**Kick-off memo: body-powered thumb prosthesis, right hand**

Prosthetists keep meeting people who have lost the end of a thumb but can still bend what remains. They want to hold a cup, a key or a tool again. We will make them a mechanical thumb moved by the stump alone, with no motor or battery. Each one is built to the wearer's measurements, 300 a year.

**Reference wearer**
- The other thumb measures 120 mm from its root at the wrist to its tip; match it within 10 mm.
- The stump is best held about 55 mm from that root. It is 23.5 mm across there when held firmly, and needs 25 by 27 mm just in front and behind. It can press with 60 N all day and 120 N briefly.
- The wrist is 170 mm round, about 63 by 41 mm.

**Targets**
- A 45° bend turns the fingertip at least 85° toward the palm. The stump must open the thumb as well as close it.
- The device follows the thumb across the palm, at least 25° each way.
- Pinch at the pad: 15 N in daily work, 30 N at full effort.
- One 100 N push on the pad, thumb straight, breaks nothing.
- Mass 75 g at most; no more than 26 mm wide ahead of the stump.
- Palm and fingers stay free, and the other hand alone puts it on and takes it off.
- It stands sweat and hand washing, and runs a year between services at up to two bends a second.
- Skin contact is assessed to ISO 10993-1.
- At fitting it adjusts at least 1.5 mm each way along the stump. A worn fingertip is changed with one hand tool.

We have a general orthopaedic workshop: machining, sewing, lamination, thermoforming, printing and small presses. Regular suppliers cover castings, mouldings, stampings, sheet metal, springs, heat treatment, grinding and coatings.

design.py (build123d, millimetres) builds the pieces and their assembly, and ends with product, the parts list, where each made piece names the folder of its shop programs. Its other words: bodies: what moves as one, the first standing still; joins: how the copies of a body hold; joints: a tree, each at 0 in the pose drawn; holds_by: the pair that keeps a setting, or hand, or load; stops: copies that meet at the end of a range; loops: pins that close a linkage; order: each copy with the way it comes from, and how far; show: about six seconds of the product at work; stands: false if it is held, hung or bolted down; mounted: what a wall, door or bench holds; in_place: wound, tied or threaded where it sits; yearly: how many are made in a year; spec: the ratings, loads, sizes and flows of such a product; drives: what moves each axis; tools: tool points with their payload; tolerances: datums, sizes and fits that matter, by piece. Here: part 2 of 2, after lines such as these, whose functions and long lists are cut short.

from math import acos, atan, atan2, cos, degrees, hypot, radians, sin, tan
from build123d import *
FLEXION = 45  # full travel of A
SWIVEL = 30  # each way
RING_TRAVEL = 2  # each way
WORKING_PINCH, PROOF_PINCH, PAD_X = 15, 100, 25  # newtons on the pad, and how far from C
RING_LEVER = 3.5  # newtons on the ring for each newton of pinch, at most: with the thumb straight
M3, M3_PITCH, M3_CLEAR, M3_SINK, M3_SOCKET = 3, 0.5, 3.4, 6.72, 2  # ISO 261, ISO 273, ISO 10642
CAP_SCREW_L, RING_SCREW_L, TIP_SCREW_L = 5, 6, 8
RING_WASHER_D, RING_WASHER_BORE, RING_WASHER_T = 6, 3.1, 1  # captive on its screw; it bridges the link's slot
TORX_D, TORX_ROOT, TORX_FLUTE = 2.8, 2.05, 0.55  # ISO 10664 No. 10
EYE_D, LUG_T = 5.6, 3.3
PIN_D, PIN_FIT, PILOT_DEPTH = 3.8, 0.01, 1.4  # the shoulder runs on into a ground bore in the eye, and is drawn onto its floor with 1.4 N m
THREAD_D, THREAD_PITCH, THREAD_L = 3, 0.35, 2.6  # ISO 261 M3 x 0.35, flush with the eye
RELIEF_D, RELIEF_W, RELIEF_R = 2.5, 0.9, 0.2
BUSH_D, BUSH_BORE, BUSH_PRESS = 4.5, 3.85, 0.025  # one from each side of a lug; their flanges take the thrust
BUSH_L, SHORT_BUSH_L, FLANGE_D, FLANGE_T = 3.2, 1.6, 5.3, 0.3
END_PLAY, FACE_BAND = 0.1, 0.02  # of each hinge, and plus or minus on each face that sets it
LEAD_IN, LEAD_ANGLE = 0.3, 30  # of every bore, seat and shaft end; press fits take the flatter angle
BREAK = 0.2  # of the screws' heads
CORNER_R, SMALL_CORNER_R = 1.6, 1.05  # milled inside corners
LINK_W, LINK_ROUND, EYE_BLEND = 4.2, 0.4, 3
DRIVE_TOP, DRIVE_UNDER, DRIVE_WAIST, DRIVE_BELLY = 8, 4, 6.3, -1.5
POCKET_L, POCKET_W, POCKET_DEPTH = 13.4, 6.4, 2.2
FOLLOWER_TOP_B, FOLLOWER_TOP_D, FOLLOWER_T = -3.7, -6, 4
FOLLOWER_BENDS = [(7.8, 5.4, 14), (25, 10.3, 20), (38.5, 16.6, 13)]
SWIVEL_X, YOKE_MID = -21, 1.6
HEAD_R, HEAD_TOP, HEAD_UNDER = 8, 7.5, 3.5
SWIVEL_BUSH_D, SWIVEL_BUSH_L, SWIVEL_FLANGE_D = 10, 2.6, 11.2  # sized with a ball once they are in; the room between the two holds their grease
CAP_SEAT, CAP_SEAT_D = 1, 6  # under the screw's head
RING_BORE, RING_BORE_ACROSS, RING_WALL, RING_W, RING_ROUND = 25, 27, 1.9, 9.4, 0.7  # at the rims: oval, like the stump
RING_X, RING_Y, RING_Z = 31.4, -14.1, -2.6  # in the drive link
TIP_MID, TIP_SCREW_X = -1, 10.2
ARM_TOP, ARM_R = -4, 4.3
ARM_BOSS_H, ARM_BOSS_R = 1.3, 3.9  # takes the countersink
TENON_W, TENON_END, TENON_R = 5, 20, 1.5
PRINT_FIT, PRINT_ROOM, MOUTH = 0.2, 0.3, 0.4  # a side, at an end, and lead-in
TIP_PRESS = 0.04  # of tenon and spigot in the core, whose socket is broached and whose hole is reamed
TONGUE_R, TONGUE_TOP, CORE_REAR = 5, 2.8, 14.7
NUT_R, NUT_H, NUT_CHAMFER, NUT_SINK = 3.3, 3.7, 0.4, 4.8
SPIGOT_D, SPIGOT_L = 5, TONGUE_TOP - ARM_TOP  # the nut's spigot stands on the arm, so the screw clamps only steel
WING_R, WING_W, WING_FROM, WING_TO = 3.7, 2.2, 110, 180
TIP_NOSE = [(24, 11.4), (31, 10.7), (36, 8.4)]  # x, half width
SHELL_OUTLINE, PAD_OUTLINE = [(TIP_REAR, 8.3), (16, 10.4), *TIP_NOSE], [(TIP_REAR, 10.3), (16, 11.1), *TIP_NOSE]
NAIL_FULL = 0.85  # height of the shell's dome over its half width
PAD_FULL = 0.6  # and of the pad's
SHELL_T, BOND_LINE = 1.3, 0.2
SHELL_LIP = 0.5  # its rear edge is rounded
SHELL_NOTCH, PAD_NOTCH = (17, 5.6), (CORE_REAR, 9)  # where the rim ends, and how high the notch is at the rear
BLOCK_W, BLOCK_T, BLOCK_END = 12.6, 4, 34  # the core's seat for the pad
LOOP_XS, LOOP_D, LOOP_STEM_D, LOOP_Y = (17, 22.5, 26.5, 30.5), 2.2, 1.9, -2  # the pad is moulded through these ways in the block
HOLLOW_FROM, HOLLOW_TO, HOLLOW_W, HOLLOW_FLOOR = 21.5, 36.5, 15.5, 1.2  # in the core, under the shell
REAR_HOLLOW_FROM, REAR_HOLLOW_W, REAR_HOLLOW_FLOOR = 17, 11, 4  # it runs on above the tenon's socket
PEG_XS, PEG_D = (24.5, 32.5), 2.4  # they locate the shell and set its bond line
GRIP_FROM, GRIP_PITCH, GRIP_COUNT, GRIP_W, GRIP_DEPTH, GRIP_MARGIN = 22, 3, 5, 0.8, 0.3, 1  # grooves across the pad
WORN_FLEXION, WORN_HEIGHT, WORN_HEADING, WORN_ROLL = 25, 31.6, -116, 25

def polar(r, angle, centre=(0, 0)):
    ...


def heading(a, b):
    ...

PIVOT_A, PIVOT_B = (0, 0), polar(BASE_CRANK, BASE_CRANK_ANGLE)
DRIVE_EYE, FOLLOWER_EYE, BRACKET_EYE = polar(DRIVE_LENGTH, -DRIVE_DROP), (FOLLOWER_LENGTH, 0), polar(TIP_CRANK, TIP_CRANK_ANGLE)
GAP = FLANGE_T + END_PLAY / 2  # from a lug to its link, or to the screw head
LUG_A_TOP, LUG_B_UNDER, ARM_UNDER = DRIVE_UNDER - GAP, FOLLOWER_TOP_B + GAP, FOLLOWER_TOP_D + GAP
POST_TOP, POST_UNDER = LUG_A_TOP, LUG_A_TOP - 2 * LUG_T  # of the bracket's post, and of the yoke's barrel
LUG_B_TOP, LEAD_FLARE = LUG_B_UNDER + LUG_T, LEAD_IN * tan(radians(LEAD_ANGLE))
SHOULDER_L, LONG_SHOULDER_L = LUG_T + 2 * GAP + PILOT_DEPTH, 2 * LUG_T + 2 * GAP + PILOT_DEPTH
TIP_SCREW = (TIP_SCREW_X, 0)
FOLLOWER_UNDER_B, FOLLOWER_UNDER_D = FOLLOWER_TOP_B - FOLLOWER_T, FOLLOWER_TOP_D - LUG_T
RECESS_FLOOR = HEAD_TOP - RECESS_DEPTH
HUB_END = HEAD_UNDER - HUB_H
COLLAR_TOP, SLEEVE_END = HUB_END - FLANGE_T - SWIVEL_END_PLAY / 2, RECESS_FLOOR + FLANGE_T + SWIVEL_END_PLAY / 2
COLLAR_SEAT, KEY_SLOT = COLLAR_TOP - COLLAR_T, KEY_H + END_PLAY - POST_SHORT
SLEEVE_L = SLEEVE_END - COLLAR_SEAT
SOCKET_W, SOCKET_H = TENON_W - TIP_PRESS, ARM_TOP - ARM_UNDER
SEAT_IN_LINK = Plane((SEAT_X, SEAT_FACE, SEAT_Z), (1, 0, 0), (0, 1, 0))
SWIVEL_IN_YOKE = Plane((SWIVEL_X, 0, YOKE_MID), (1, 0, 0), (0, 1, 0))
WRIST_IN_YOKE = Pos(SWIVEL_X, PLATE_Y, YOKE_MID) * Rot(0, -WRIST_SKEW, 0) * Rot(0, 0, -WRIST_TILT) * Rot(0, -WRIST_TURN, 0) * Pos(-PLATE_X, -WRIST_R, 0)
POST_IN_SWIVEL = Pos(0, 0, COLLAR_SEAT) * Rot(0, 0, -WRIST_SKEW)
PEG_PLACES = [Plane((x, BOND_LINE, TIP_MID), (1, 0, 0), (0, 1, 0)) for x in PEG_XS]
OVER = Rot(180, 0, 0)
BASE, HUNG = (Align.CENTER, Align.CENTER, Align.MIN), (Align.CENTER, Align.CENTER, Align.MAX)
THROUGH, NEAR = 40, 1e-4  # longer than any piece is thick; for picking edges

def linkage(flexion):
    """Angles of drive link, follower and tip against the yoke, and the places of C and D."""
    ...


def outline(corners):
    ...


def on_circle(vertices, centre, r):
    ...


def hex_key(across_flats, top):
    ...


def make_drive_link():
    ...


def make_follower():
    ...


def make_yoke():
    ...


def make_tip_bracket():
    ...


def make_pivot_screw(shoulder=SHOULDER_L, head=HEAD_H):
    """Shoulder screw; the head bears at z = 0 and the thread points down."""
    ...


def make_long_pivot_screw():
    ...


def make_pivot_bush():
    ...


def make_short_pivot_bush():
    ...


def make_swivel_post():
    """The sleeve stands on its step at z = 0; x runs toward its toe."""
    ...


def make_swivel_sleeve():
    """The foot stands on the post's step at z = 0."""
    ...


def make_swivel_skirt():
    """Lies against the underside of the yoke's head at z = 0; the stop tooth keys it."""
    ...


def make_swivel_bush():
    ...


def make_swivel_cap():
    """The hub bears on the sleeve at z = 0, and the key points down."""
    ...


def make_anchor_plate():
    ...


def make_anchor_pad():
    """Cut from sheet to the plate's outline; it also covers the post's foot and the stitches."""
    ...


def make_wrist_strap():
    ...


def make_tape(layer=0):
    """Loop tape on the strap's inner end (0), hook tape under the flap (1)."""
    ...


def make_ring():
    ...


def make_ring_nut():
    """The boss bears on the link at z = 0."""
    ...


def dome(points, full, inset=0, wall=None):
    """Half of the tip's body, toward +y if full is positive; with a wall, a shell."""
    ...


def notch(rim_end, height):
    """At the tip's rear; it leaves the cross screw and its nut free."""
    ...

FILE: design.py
def pad_seat():
    """The block on the core that the pad is keyed to, at its lower face."""
    with BuildSketch(Plane.XZ.offset(BLOCK_T)) as seat:
        with Locations((BLOCK_END / 2, TIP_MID)):
            SlotOverall(BLOCK_END, BLOCK_W)
    return seat.sketch


def pad_loops():
    """Ways across the core's block, each with a stem down to its underside; the rearmost stops short of the tenon."""
    with BuildPart() as loops:
        for x in LOOP_XS:
            start = TIP_MID - (LOOP_D / 2 + LEAD_IN if x < TENON_END else BLOCK_W / 2 + 1)
            with Locations((x, LOOP_Y, start)):
                Cylinder(LOOP_D / 2, TIP_MID + BLOCK_W / 2 + 1 - start, align=BASE)
            with Locations(Plane((x, LOOP_Y, TIP_MID), (1, 0, 0), (0, -1, 0))):
                Cylinder(LOOP_STEM_D / 2, BLOCK_T + LOOP_Y + 1, align=BASE)
    return loops.part


def make_tip_shell():
    with BuildPart() as shell:
        add(dome(SHELL_OUTLINE, NAIL_FULL, wall=SHELL_T))
        extrude(notch(*SHELL_NOTCH), amount=THROUGH, both=True, mode=Mode.SUBTRACT)
        fillet([e for e in shell.faces().sort_by(SortBy.AREA)[-1].edges() if (e @ 0.5).X < SHELL_NOTCH[0]], SHELL_LIP)
        with BuildPart() as pegs:
            with Locations(PEG_PLACES):
                Cylinder(PEG_D / 2, THROUGH, align=BASE)
            chamfer(pegs.edges().group_by(Axis.Y)[0], LEAD_IN)
            add(dome(SHELL_OUTLINE, NAIL_FULL, inset=SHELL_T / 2), mode=Mode.INTERSECT)
    return shell.part


def core_blank():
    """Dome, block and the tongue that the cross screw clamps to the bracket's arm."""
    with BuildPart() as core:
        add(dome(SHELL_OUTLINE, NAIL_FULL, inset=SHELL_T + BOND_LINE))
        extrude(pad_seat(), amount=-BLOCK_T - 1)
        split(bisect_by=Plane.YZ.offset(CORE_REAR), keep=Keep.TOP)
        with BuildSketch(Plane.XY.offset(ARM_TOP)):
            with Locations(TIP_SCREW):
                Circle(TONGUE_R)
                Rectangle(CORE_REAR - TIP_SCREW_X + 1, 2 * TONGUE_R, align=(Align.MIN, Align.CENTER))
            Rectangle(THROUGH, 2 * BLOCK_T, mode=Mode.INTERSECT)
        extrude(amount=TONGUE_TOP - ARM_TOP)
    return core.part


def make_tip_core():
    with BuildPart() as core:
        add(core_blank())
        with Locations((*TIP_SCREW, TONGUE_TOP)):
            Cylinder(SPIGOT_D / 2, SPIGOT_L, align=HUNG, mode=Mode.SUBTRACT)
            Cone(SPIGOT_D / 2, SPIGOT_D / 2 + LEAD_IN, LEAD_IN, align=HUNG, mode=Mode.SUBTRACT)
        # socket for the bracket's tenon, with a flared mouth
        for x, flare in ((CORE_REAR, MOUTH), (CORE_REAR + MOUTH, 0), (TENON_END + PRINT_ROOM, 0)):
            with BuildSketch(Plane.YZ.offset(x)):
                with Locations((0, ARM_TOP)):
                    Rectangle(SOCKET_W + 2 * flare, SOCKET_H + flare, align=(Align.CENTER, Align.MAX))
        loft(ruled=True, mode=Mode.SUBTRACT)
        # ways for the pad's silicone, the hollow, and the sockets of the shell's pegs
        add(pad_loops(), mode=Mode.SUBTRACT)
        with BuildSketch(Plane.XZ.offset(-HOLLOW_FLOOR)):
            add(outline([(x, TIP_MID + side * HOLLOW_W / 2, r) for x, side, r in ((HOLLOW_FROM, 1, TENON_R), (HOLLOW_FROM, -1, TENON_R), (HOLLOW_TO, -1, BLOCK_W / 2), (HOLLOW_TO, 1, BLOCK_W / 2))]))
        extrude(amount=-THROUGH, mode=Mode.SUBTRACT)
        with BuildSketch(Plane.XZ.offset(-REAR_HOLLOW_FLOOR)):
            with Locations((HOLLOW_FROM, TIP_MID)):
                RectangleRounded(2 * (HOLLOW_FROM - REAR_HOLLOW_FROM), REAR_HOLLOW_W, TENON_R)
        extrude(amount=-THROUGH, mode=Mode.SUBTRACT)
        with Locations(PEG_PLACES):
            Cylinder(PEG_D / 2 + PRINT_FIT / 2, THROUGH, align=BASE, mode=Mode.SUBTRACT)
    return core.part


def make_tip_pad():
    """Moulded onto the core; the loops that run through the block lock it there."""
    with BuildPart() as pad:
        add(dome(PAD_OUTLINE, -PAD_FULL))
        with BuildPart(mode=Mode.SUBTRACT):
            with Locations([(GRIP_FROM + k * GRIP_PITCH, -GRIP_MARGIN, TIP_MID) for k in range(GRIP_COUNT)]):
                Box(GRIP_W, THROUGH, THROUGH, align=(Align.CENTER, Align.MAX, Align.CENTER))
            add(dome(PAD_OUTLINE, -PAD_FULL, inset=GRIP_DEPTH), mode=Mode.SUBTRACT)
        extrude(notch(*PAD_NOTCH).mirror(Plane.XZ), amount=THROUGH, both=True, mode=Mode.SUBTRACT)
        extrude(pad_seat(), amount=-THROUGH, mode=Mode.SUBTRACT)
        add(pad_loops())
    return pad.part


def nut_plan():
    with BuildSketch() as plan:
        Circle(NUT_R)
        SlotArc(Edge.make_circle(WING_R, start_angle=WING_FROM, end_angle=WING_TO), WING_W)
        fillet([v for v in on_circle(plan.vertices(), (0, 0), NUT_R) if abs(v.Y) > NEAR], SMALL_CORNER_R)
    return plan.sketch


def make_tip_nut():
    """Lies on the core's tongue at z = 0 and stands on the bracket's arm; the wing is held while the screw is tightened."""
    with BuildPart() as nut:
        extrude(nut_plan(), amount=NUT_H)
        chamfer(nut.faces().sort_by(Axis.Z)[-1].edges(), NUT_CHAMFER)
        Cylinder((SPIGOT_D + TIP_PRESS) / 2, SPIGOT_L, align=HUNG)
        chamfer(nut.faces().sort_by(Axis.Z)[0].edges(), BREAK)
        with Locations((0, 0, NUT_H)):
            CounterSinkHole(M3 / 2, NUT_SINK / 2, counter_sink_angle=90)
    return nut.part


# ---- Bought parts; a screw's round head bears at z = 0, and the countersunk one has its top there

def torx_key():
    with BuildSketch() as key:
        Circle(TORX_D / 2)
        with PolarLocations(TORX_ROOT / 2 + TORX_FLUTE, 6, start_angle=30):
            Circle(TORX_FLUTE, mode=Mode.SUBTRACT)
    return key.sketch


def socket_screw(head_d, head_h, edge, length, key, socket_depth):
    """An M3 screw with a round head."""
    with BuildPart() as screw:
        Cylinder(head_d / 2, head_h, align=BASE)
        fillet(screw.edges().sort_by(Axis.Z)[-1], edge)
        Cylinder(M3 / 2, length, align=HUNG)
        chamfer(screw.edges().sort_by(Axis.Z)[0], LEAD_IN)
        extrude(Pos(0, 0, head_h) * key, amount=-socket_depth, mode=Mode.SUBTRACT)
    return screw.part


def make_cap_screw():
    return socket_screw(5.7, 1.65, 1.4, CAP_SCREW_L, hex_key(M3_SOCKET, 0), 1.1)  # ISO 7380


def make_ring_screw():
    return socket_screw(5.5, 1.5, 0.3, RING_SCREW_L, torx_key(), 1.2)  # extra-low head


def make_tip_screw():
    with BuildPart() as screw:
        Cylinder(M3 / 2, TIP_SCREW_L, align=HUNG)
        chamfer(screw.edges().sort_by(Axis.Z)[0], LEAD_IN)
        Cone(M3 / 2, M3_SINK / 2, (M3_SINK - M3) / 2, align=HUNG)
        extrude(hex_key(M3_SOCKET, 0), amount=-1.3, mode=Mode.SUBTRACT)  # ISO 10642
    return screw.part


def make_ring_washer():
    with BuildPart() as washer:
        Cylinder(RING_WASHER_D / 2, RING_WASHER_T, align=BASE)
        Hole(RING_WASHER_BORE / 2)
    return washer.part

DRIVE_NOW, FOLLOWER_NOW, TIP_NOW, PIVOT_C, PIVOT_D = linkage(WORN_FLEXION)
YOKE = Pos(0, 0, WORN_HEIGHT) * Rot(0, 0, WORN_HEADING) * Rot(WORN_ROLL, 0, 0)
WRIST, POST = YOKE * WRIST_IN_YOKE, YOKE * SWIVEL_IN_YOKE.location
DRIVE = YOKE * Rot(0, 0, DRIVE_NOW)
FOLLOWER = YOKE * Pos(*PIVOT_B) * Rot(0, 0, FOLLOWER_NOW)
TIP = YOKE * Pos(*PIVOT_C) * Rot(0, 0, TIP_NOW)
SEAT = DRIVE * SEAT_IN_LINK.location

if __name__ == "__main__":
    pivot_screw, long_screw = make_pivot_screw(), make_long_pivot_screw()
    bush, short_bush, swivel_bush = make_pivot_bush(), make_short_pivot_bush(), make_swivel_bush()
    assembly = Compound(children=[
        WRIST * make_anchor_plate(),  # Anchor plate-1
        WRIST * make_anchor_pad(),  # Anchor pad-1
        WRIST * make_wrist_strap(),  # Wrist strap-1
        WRIST * make_tape(0),  # Loop tape-1
        WRIST * make_tape(1),  # Hook tape-1
        POST * POST_IN_SWIVEL * make_swivel_post(),  # Swivel post-1
        POST * Pos(0, 0, COLLAR_SEAT) * make_swivel_sleeve(),  # Swivel sleeve-1
        POST * Pos(0, 0, HUB_END) * OVER * swivel_bush,  # Swivel bush-1
        POST * Pos(0, 0, RECESS_FLOOR) * swivel_bush,  # Swivel bush-2
        POST * Pos(0, 0, HEAD_UNDER) * make_swivel_skirt(),  # Swivel skirt-1
        POST * POST_IN_SWIVEL * Pos(0, 0, SLEEVE_L) * make_swivel_cap(),  # Swivel cap-1
        POST * Pos(0, 0, SLEEVE_END + CAP_SEAT) * make_cap_screw(),  # Cap screw-1
        YOKE * make_yoke(),  # Yoke-1
        DRIVE * make_drive_link(),  # Drive link-1
        FOLLOWER * make_follower(),  # Follower-1
        TIP * make_tip_bracket(),  # Tip bracket-1
        YOKE * Pos(0, 0, POST_TOP) * bush,  # Pivot bush-1
        YOKE * Pos(0, 0, POST_UNDER) * OVER * bush,  # Pivot bush-2
        TIP * Pos(0, 0, POST_TOP) * bush,  # Pivot bush-3
        TIP * Pos(0, 0, POST_UNDER) * OVER * bush,  # Pivot bush-4
        YOKE * Pos(*PIVOT_B, LUG_B_TOP) * short_bush,  # Short pivot bush-1
        YOKE * Pos(*PIVOT_B, LUG_B_UNDER) * OVER * short_bush,  # Short pivot bush-2
        YOKE * Pos(*PIVOT_D, FOLLOWER_TOP_D) * short_bush,  # Short pivot bush-3
        YOKE * Pos(*PIVOT_D, FOLLOWER_UNDER_D) * OVER * short_bush,  # Short pivot bush-4
        FOLLOWER * Pos(0, 0, LUG_B_TOP + GAP) * pivot_screw,  # Pivot screw-1
        TIP * Pos(*BRACKET_EYE, FOLLOWER_UNDER_D - GAP) * OVER * pivot_screw,  # Pivot screw-2
        DRIVE * Pos(*DRIVE_EYE, POST_UNDER - GAP) * OVER * long_screw,  # Long pivot screw-1
        DRIVE * Pos(*PIVOT_A, POST_UNDER - GAP) * OVER * long_screw,  # Long pivot screw-2
        DRIVE * Pos(RING_X, RING_Y, RING_Z) * make_ring(),  # Ring-1
        SEAT * Pos(0, 0, -LINK_W) * make_ring_nut(),  # Ring nut-1
        SEAT * Pos(0, 0, -POCKET_DEPTH) * make_ring_washer(),  # Ring washer-1
        SEAT * Pos(0, 0, RING_WASHER_T - POCKET_DEPTH) * make_ring_screw(),  # Ring screw-1
        TIP * make_tip_core(),  # Tip core-1
        TIP * make_tip_shell(),  # Tip shell-1
        TIP * make_tip_pad(),  # Tip pad-1
        TIP * Pos(*TIP_SCREW, TONGUE_TOP) * make_tip_nut(),  # Tip nut-1
        TIP * Pos(*TIP_SCREW, ARM_UNDER - ARM_BOSS_H) * OVER * make_tip_screw(),  # Tip screw-1
    ])


def at(place, *point):
    return list((place * Pos(*point)).position)


def way(place, *direction):
    return list((place * Pos(*direction)).position - place.position)


def made(folder, material, finish, **more):
    return {"folder": folder, "material": material, "finish": finish, **more}


def thrust_faces(*faces, fits=()):
    """Points on the faces that set an end play, and on the diameters that are pressed in."""
    return {"features": [*[{"at": face, "place": FACE_BAND} for face in faces], *[{"at": fit, "size": "js7"} for fit in fits]]}


def bush_bands(outside, length, flange):
    return thrust_faces([(flange - LEAD_IN) / 2, 0, FLANGE_T], fits=[[(outside + BUSH_PRESS) / 2, 0, -length / 2]])


HARD_STEEL = "stainless steel 420"
NYLON = "PA12"  # a medical grade, dyed black after tumbling
RING_SCREW = "extra-low head Torx screw M3x6 with captive washer"
PINS, OUTWARD = way(YOKE, 0, 0, 1), way(YOKE, 0, 1, 0)
UNDER, INWARD = way(YOKE, 0, 0, -1), way(YOKE, 0, -1, 0)
ENDS = [linkage(flexion) for flexion in (0, FLEXION)]
FOLLOWER_RANGE = [FOLLOWER_NOW - follower for _, follower, *_ in ENDS]
TIP_RANGE = [(TIP_NOW - DRIVE_NOW) - (tip - drive) for drive, _, tip, *_ in ENDS]
PAD_POINT = at(TIP, PAD_X, -PAD_FULL * TIP_NOSE[0][1], TIP_MID)
ON_FLOOR, ON_EYE, ON_LUG = (PIN_D + THREAD_D) / 4, BUSH_D / 2, (FLANGE_D - LEAD_IN) / 2  # radii on a pilot's floor, on its eye, and under a flange
ON_LUG_B, ON_LUG_D = polar(ON_LUG, 0, PIVOT_B), polar(ON_LUG, heading(FOLLOWER_EYE, FOLLOWER_BENDS[-1]), FOLLOWER_EYE)

product = {
    "name": "Body-powered thumb prosthesis",
    "yearly": 300,
    "pieces": {
        "Anchor plate": made("anchor_plate", NYLON, "black plastic"),
        "Anchor pad": made("anchor_pad", "foam", "#2a3238 rubber"),  # firm closed-cell EVA, as in orthoses
        "Wrist strap": made("wrist_strap", "fabric", "black fabric"),
        "Loop tape": {"bought": "low-profile sew-on loop tape 20 mm", "material": "fabric", "finish": "black fabric", "grams": 0.4},
        "Hook tape": {"bought": "low-profile sew-on hook tape 20 mm", "material": "fabric", "finish": "black fabric", "grams": 0.4},
        "Swivel post": made("swivel_post", HARD_STEEL, "stainless steel"),
        "Swivel sleeve": made("swivel_sleeve", HARD_STEEL, "blackened steel"),
        "Swivel bush": made("swivel_bush", "phosphor bronze", "bronze"),
        "Swivel skirt": made("swivel_skirt", NYLON, "black plastic"),
        "Swivel cap": made("swivel_cap", "aluminium 7075-T6", "black anodised"),
        "Cap screw": {"bought": "ISO7380 M3x5", "material": "stainless steel 316", "finish": "blackened steel"},  # 0.6 N m; it clamps only metal
        "Yoke": made("yoke", HARD_STEEL, "stainless steel"),
        "Drive link": made("drive_link", HARD_STEEL, "stainless steel"),
        "Follower": made("follower", HARD_STEEL, "stainless steel"),
        "Tip bracket": made("tip_bracket", HARD_STEEL, "stainless steel"),
        "Pivot bush": made("pivot_bush", "phosphor bronze", "bronze"),
        "Short pivot bush": made("short_pivot_bush", "phosphor bronze", "bronze"),
        "Pivot screw": made("pivot_screw", HARD_STEEL, "polished stainless steel",
                            threads=[{"male": True, "d": THREAD_D, "pitch": THREAD_PITCH, "from": [0, 0, -SHOULDER_L - RELIEF_W], "to": [0, 0, -SHOULDER_L - THREAD_L]}]),
        "Long pivot screw": made("long_pivot_screw", HARD_STEEL, "polished stainless steel",
                                 threads=[{"male": True, "d": THREAD_D, "pitch": THREAD_PITCH, "from": [0, 0, -LONG_SHOULDER_L - RELIEF_W], "to": [0, 0, -LONG_SHOULDER_L - THREAD_L]}]),
        "Ring": made("ring", NYLON, "black plastic"),
        "Ring nut": made("ring_nut", HARD_STEEL, "stainless steel"),
        "Ring washer": {"bought": RING_SCREW, "material": "stainless steel 316", "finish": "stainless steel", "grams": 0.16},
        "Ring screw": {"bought": RING_SCREW, "material": "stainless steel 316", "finish": "blackened steel", "grams": 0.5,  # 0.7 N m; it clamps only steel
                       "threads": [{"male": True, "d": M3, "pitch": M3_PITCH, "from": [0, 0, 0], "to": [0, 0, -RING_SCREW_L]}]},
        "Tip core": made("tip_core", NYLON, "black plastic"),
        "Tip shell": made("tip_shell", NYLON, "gloss black paint"),
        "Tip pad": made("tip_pad", "silicone", "black rubber"),
        "Tip nut": made("tip_nut", "stainless steel 316", "stainless steel"),
        "Tip screw": {"bought": "ISO10642 M3x8", "material": "stainless steel 316", "finish": "stainless steel"},  # 0.6 N m; it clamps only steel
    },
    "bodies": {
        "anchor": ["Anchor plate-1"],
        "yoke": ["Yoke-1", "Swivel skirt-1", "Swivel bush-1", "Swivel bush-2", "Pivot bush-1", "Pivot bush-2", "Short pivot bush-1", "Short pivot bush-2"],
        "drive link": ["Drive link-1", "Long pivot screw-1", "Long pivot screw-2"],
        "follower": ["Follower-1", "Pivot screw-1", "Short pivot bush-3", "Short pivot bush-4"],
        "tip": ["Tip bracket-1", "Pivot bush-3", "Pivot bush-4", "Pivot screw-2", "Tip core-1", "Tip shell-1", "Tip pad-1", "Tip nut-1", "Tip screw-1"],
        "ring": ["Ring-1", "Ring nut-1", "Ring washer-1", "Ring screw-1"],
    },
    # The pivot, cap, tip and ring screws are set with medium thread locker, the ring's once it is fitted to the wearer.
    # Every pair of bronze bushes is packed with a waterproof, skin-safe PTFE grease (NSF H1), which is renewed at the yearly service.
    # The whole tip is the spare part for a worn pad: its one screw, slackened, pushes the nut out.
    "joins": [
        ["Anchor pad-1", "Anchor plate-1", "glue"],  # contact adhesive; the strap keeps it pressed on
        ["Wrist strap-1", "Anchor plate-1", "sew"],  # a box stitch on each wing, in bonded polyester thread, through the plate's holes
        ["Swivel sleeve-1", "Swivel post-1", "press"],
        ["Swivel post-1", "Anchor plate-1", "glue"], ["Swivel sleeve-1", "Anchor plate-1", "glue"],  # pressed together wet: the epoxy only fills the print's scatter
        ["Swivel skirt-1", "Yoke-1", "glue"], ["Ring nut-1", "Ring-1", "glue"],
        ["Tip nut-1", "Tip core-1", "press"],
        ["Tip pad-1", "Tip core-1", "overmould"], ["Tip shell-1", "Tip core-1", "glue"],
        ["Loop tape-1", "Wrist strap-1", "sew"], ["Hook tape-1", "Wrist strap-1", "sew"],  # the two tapes grip each other over 11 cm2 and close the strap
        *[[copy, "Yoke-1", "press"] for copy in ("Swivel bush-1", "Swivel bush-2", "Pivot bush-1", "Pivot bush-2", "Short pivot bush-1", "Short pivot bush-2")],
        *[[copy, "Tip bracket-1", "press"] for copy in ("Pivot bush-3", "Pivot bush-4")],
        *[[copy, "Follower-1", "press"] for copy in ("Short pivot bush-3", "Short pivot bush-4")],
    ],
    "joints": [
        {"name": "swivel", "type": "hinge", "on": "anchor", "moves": "yoke", "at": at(POST, 0, 0, HEAD_UNDER), "axis": OUTWARD, "range": [-SWIVEL, SWIVEL], "holds_by": "hand"},
        {"name": "knuckle", "type": "hinge", "on": "yoke", "moves": "drive link", "at": at(YOKE, 0, 0, LUG_A_TOP), "axis": UNDER, "range": [-WORN_FLEXION, FLEXION - WORN_FLEXION], "holds_by": "hand"},
        {"name": "follower", "type": "hinge", "on": "yoke", "moves": "follower", "at": at(YOKE, *PIVOT_B, LUG_B_UNDER), "axis": UNDER, "range": FOLLOWER_RANGE},
        {"name": "tip", "type": "hinge", "on": "drive link", "moves": "tip", "at": at(TIP, 0, 0, 0), "axis": UNDER, "range": TIP_RANGE},
        {"name": "ring slide", "type": "slide", "on": "drive link", "moves": "ring", "at": at(SEAT, 0, 0, -LINK_W), "axis": way(DRIVE, 1, 0, 0), "range": [-RING_TRAVEL, RING_TRAVEL], "holds_by": ["Ring washer-1", "Drive link-1"]},
    ],
    "loops": [{"between": ["follower", "tip"], "at": at(YOKE, *PIVOT_D, FOLLOWER_TOP_D), "axis": UNDER}],
    "stops": [
        {"joint": "swivel", "at": -SWIVEL, "between": ["Yoke-1", "Swivel sleeve-1"]}, {"joint": "swivel", "at": SWIVEL, "between": ["Yoke-1", "Swivel sleeve-1"]},
        {"joint": "knuckle", "at": -WORN_FLEXION, "between": ["Drive link-1", "Yoke-1"]}, {"joint": "knuckle", "at": FLEXION - WORN_FLEXION, "between": ["Drive link-1", "Yoke-1"]},
        {"joint": "ring slide", "at": -RING_TRAVEL, "between": ["Ring screw-1", "Drive link-1"]}, {"joint": "ring slide", "at": RING_TRAVEL, "between": ["Ring screw-1", "Drive link-1"]},
    ],
    "order": [
        {"put": ["Anchor plate-1"]},
        {"put": ["Swivel post-1"], "from": INWARD, "travel": 22},
        {"put": ["Swivel sleeve-1"], "from": OUTWARD, "travel": 12},
        # the tapes are sewn on flat; the strap goes under the guide bar, is sewn to both wings and is closed on the wearer
        {"group": "strap", "steps": [{"put": ["Wrist strap-1"]}, {"put": ["Loop tape-1"], "from": way(WRIST, 1, 0, 0), "travel": 22}, {"put": ["Hook tape-1"], "from": way(WRIST, 1, 0, 0), "travel": 22}]},
        {"put": ["@strap"], "in_place": "threaded"},
        {"put": ["Anchor pad-1"], "from": way(WRIST, 0, -1, 0), "travel": 16},
        {"group": "tip", "steps": [
            {"put": ["Tip core-1"]},
            {"put": ["Tip pad-1"], "from": way(TIP, 0, -1, 0), "travel": 12},  # moulded on
            {"put": ["Tip shell-1"], "from": way(TIP, 0, 1, 0), "travel": 12}]},
        {"group": "drive", "steps": [
            {"put": ["Tip bracket-1"]},
            {"put": ["Pivot bush-3"], "from": PINS, "travel": 6},
            {"put": ["Pivot bush-4"], "from": UNDER, "travel": 8},
            {"put": ["Drive link-1"], "from": PINS, "travel": 10},
            {"put": ["Long pivot screw-1"], "from": UNDER, "travel": 16}]},
        {"group": "follower", "steps": [
            {"put": ["Follower-1"]},
            {"put": ["Short pivot bush-3"], "from": PINS, "travel": 6},
            {"put": ["Short pivot bush-4"], "from": UNDER, "travel": 6}]},
        {"group": "ring", "steps": [{"put": ["Ring-1"]}, {"put": ["Ring nut-1"], "path": [way(DRIVE, 0, -12, 0), way(DRIVE, -12, 0, 0)]}]},
        {"group": "linkage", "steps": [
            {"put": ["Yoke-1"]},
            {"put": ["Swivel bush-1"], "from": INWARD, "travel": 8},
            {"put": ["Swivel bush-2"], "from": OUTWARD, "travel": 6},
            {"put": ["Swivel skirt-1"], "from": INWARD, "travel": 12},
            {"put": ["Pivot bush-1", "Short pivot bush-1"], "from": PINS, "travel": 12},
            {"put": ["Pivot bush-2", "Short pivot bush-2"], "from": UNDER, "travel": 6},
            {"put": ["@follower"], "from": UNDER, "travel": 10},
            {"put": ["Pivot screw-1"], "from": PINS, "travel": 18},
            {"put": ["@drive"], "from": PINS, "travel": 18},
            {"put": ["Long pivot screw-2", "Pivot screw-2"], "from": UNDER, "travel": 18},
            {"put": ["@tip"], "from": way(TIP, 1, 0, 0), "travel": 18},
            {"put": ["Tip nut-1"], "from": PINS, "travel": 16},
            {"put": ["Tip screw-1"], "from": UNDER, "travel": 18},
            {"put": ["@ring"], "from": way(DRIVE, 0, -1, 0), "travel": 10},
            {"put": ["Ring screw-1", "Ring washer-1"], "from": way(DRIVE, 0, 1, 0), "travel": 10}]},
        {"put": ["@linkage"], "from": OUTWARD, "travel": 12},
        {"put": ["Swivel cap-1"], "from": OUTWARD, "travel": 6},
        {"put": ["Cap screw-1"], "from": OUTWARD, "travel": 10},
    ],
    # Each hinge has 0.05 to 0.15 of end play, which is checked with a feeler gauge once its screw is tight.
    "tolerances": {
        "Pivot bush": bush_bands(BUSH_D, BUSH_L, FLANGE_D),
        "Short pivot bush": bush_bands(BUSH_D, SHORT_BUSH_L, FLANGE_D),
        "Swivel bush": bush_bands(SWIVEL_BUSH_D, SWIVEL_BUSH_L, SWIVEL_FLANGE_D),
        "Pivot screw": thrust_faces([ON_LUG, 0, 0]),
        "Long pivot screw": thrust_faces([ON_LUG, 0, 0]),
        "Yoke": {"datums": [[(EYE_D + LEAD_IN) / 2, 0, LUG_A_TOP], [*PIVOT_A, LUG_A_TOP - LUG_T], [SWIVEL_X, HEAD_UNDER, YOKE_MID]],
                 **thrust_faces([ON_LUG, 0, POST_UNDER], [*ON_LUG_B, LUG_B_TOP], [*ON_LUG_B, LUG_B_UNDER])},
        "Drive link": {"datums": [[ON_EYE, 0, DRIVE_UNDER], *[[*eye, DRIVE_UNDER + PILOT_DEPTH / 2] for eye in (PIVOT_A, DRIVE_EYE)]],
                       **thrust_faces(*[[*polar(ON_FLOOR, 0, eye), DRIVE_UNDER + PILOT_DEPTH] for eye in (PIVOT_A, DRIVE_EYE)])},
        "Follower": {"datums": [[ON_EYE, 0, FOLLOWER_TOP_B], [0, 0, FOLLOWER_TOP_B - PILOT_DEPTH / 2], [*FOLLOWER_EYE, FOLLOWER_TOP_D - LUG_T / 2]],
                     **thrust_faces([ON_FLOOR, 0, FOLLOWER_TOP_B - PILOT_DEPTH], [*ON_LUG_D, FOLLOWER_TOP_D], [*ON_LUG_D, FOLLOWER_UNDER_D])},
        "Tip bracket": {"datums": [[*polar(ON_EYE, 0, BRACKET_EYE), ARM_UNDER], [0, 0, POST_TOP - LUG_T], [*BRACKET_EYE, ARM_UNDER + PILOT_DEPTH / 2]],
                        **thrust_faces([*polar(ON_FLOOR, 0, BRACKET_EYE), ARM_UNDER + PILOT_DEPTH], [-ON_LUG, 0, POST_UNDER], [-ON_LUG, 0, POST_TOP])},
    },
    "show": [
        {"move": {"knuckle": -WORN_FLEXION}, "seconds": 1},
        {"move": {"swivel": -28}, "seconds": 0.8},
        {"move": {"knuckle": FLEXION - WORN_FLEXION}, "seconds": 1},
        {"move": {"knuckle": -WORN_FLEXION}, "seconds": 0.8},
        {"move": {"swivel": 10}, "seconds": 0.8},
        {"move": {"swivel": 0, "knuckle": 0}, "seconds": 1},
    ],
    "drives": [],  # the wearer's stump moves every axis: there is no motor, supply, board or cable
    "tools": [{"on": "Tip pad-1", "at": PAD_POINT, "payload_kg": round(WORKING_PINCH / 9.81, 1)}],  # a pinch against the fingers, not a weight
    "stands": False,
    "mounted": ["Wrist strap-1", "Anchor pad-1"],
    "spec": {
        "grams": 66,
        "work": [{"drive": "knuckle", "by": "finger", "out": "tip", "travel": TIP_RANGE[1] - TIP_RANGE[0], "newtons": WORKING_PINCH * PAD_X}],  # by the stump
        "loads": [{"on": "Tip pad-1", "newtons": PROOF_PINCH, "way": way(TIP, 0, 1, 0), "at": PAD_POINT},
                  {"on": "Ring-1", "newtons": RING_LEVER * PROOF_PINCH, "way": way(DRIVE, 0, -1, 0), "at": at(DRIVE, RING_X, RING_Y - RING_BORE / 2, RING_Z)}],
    },
}
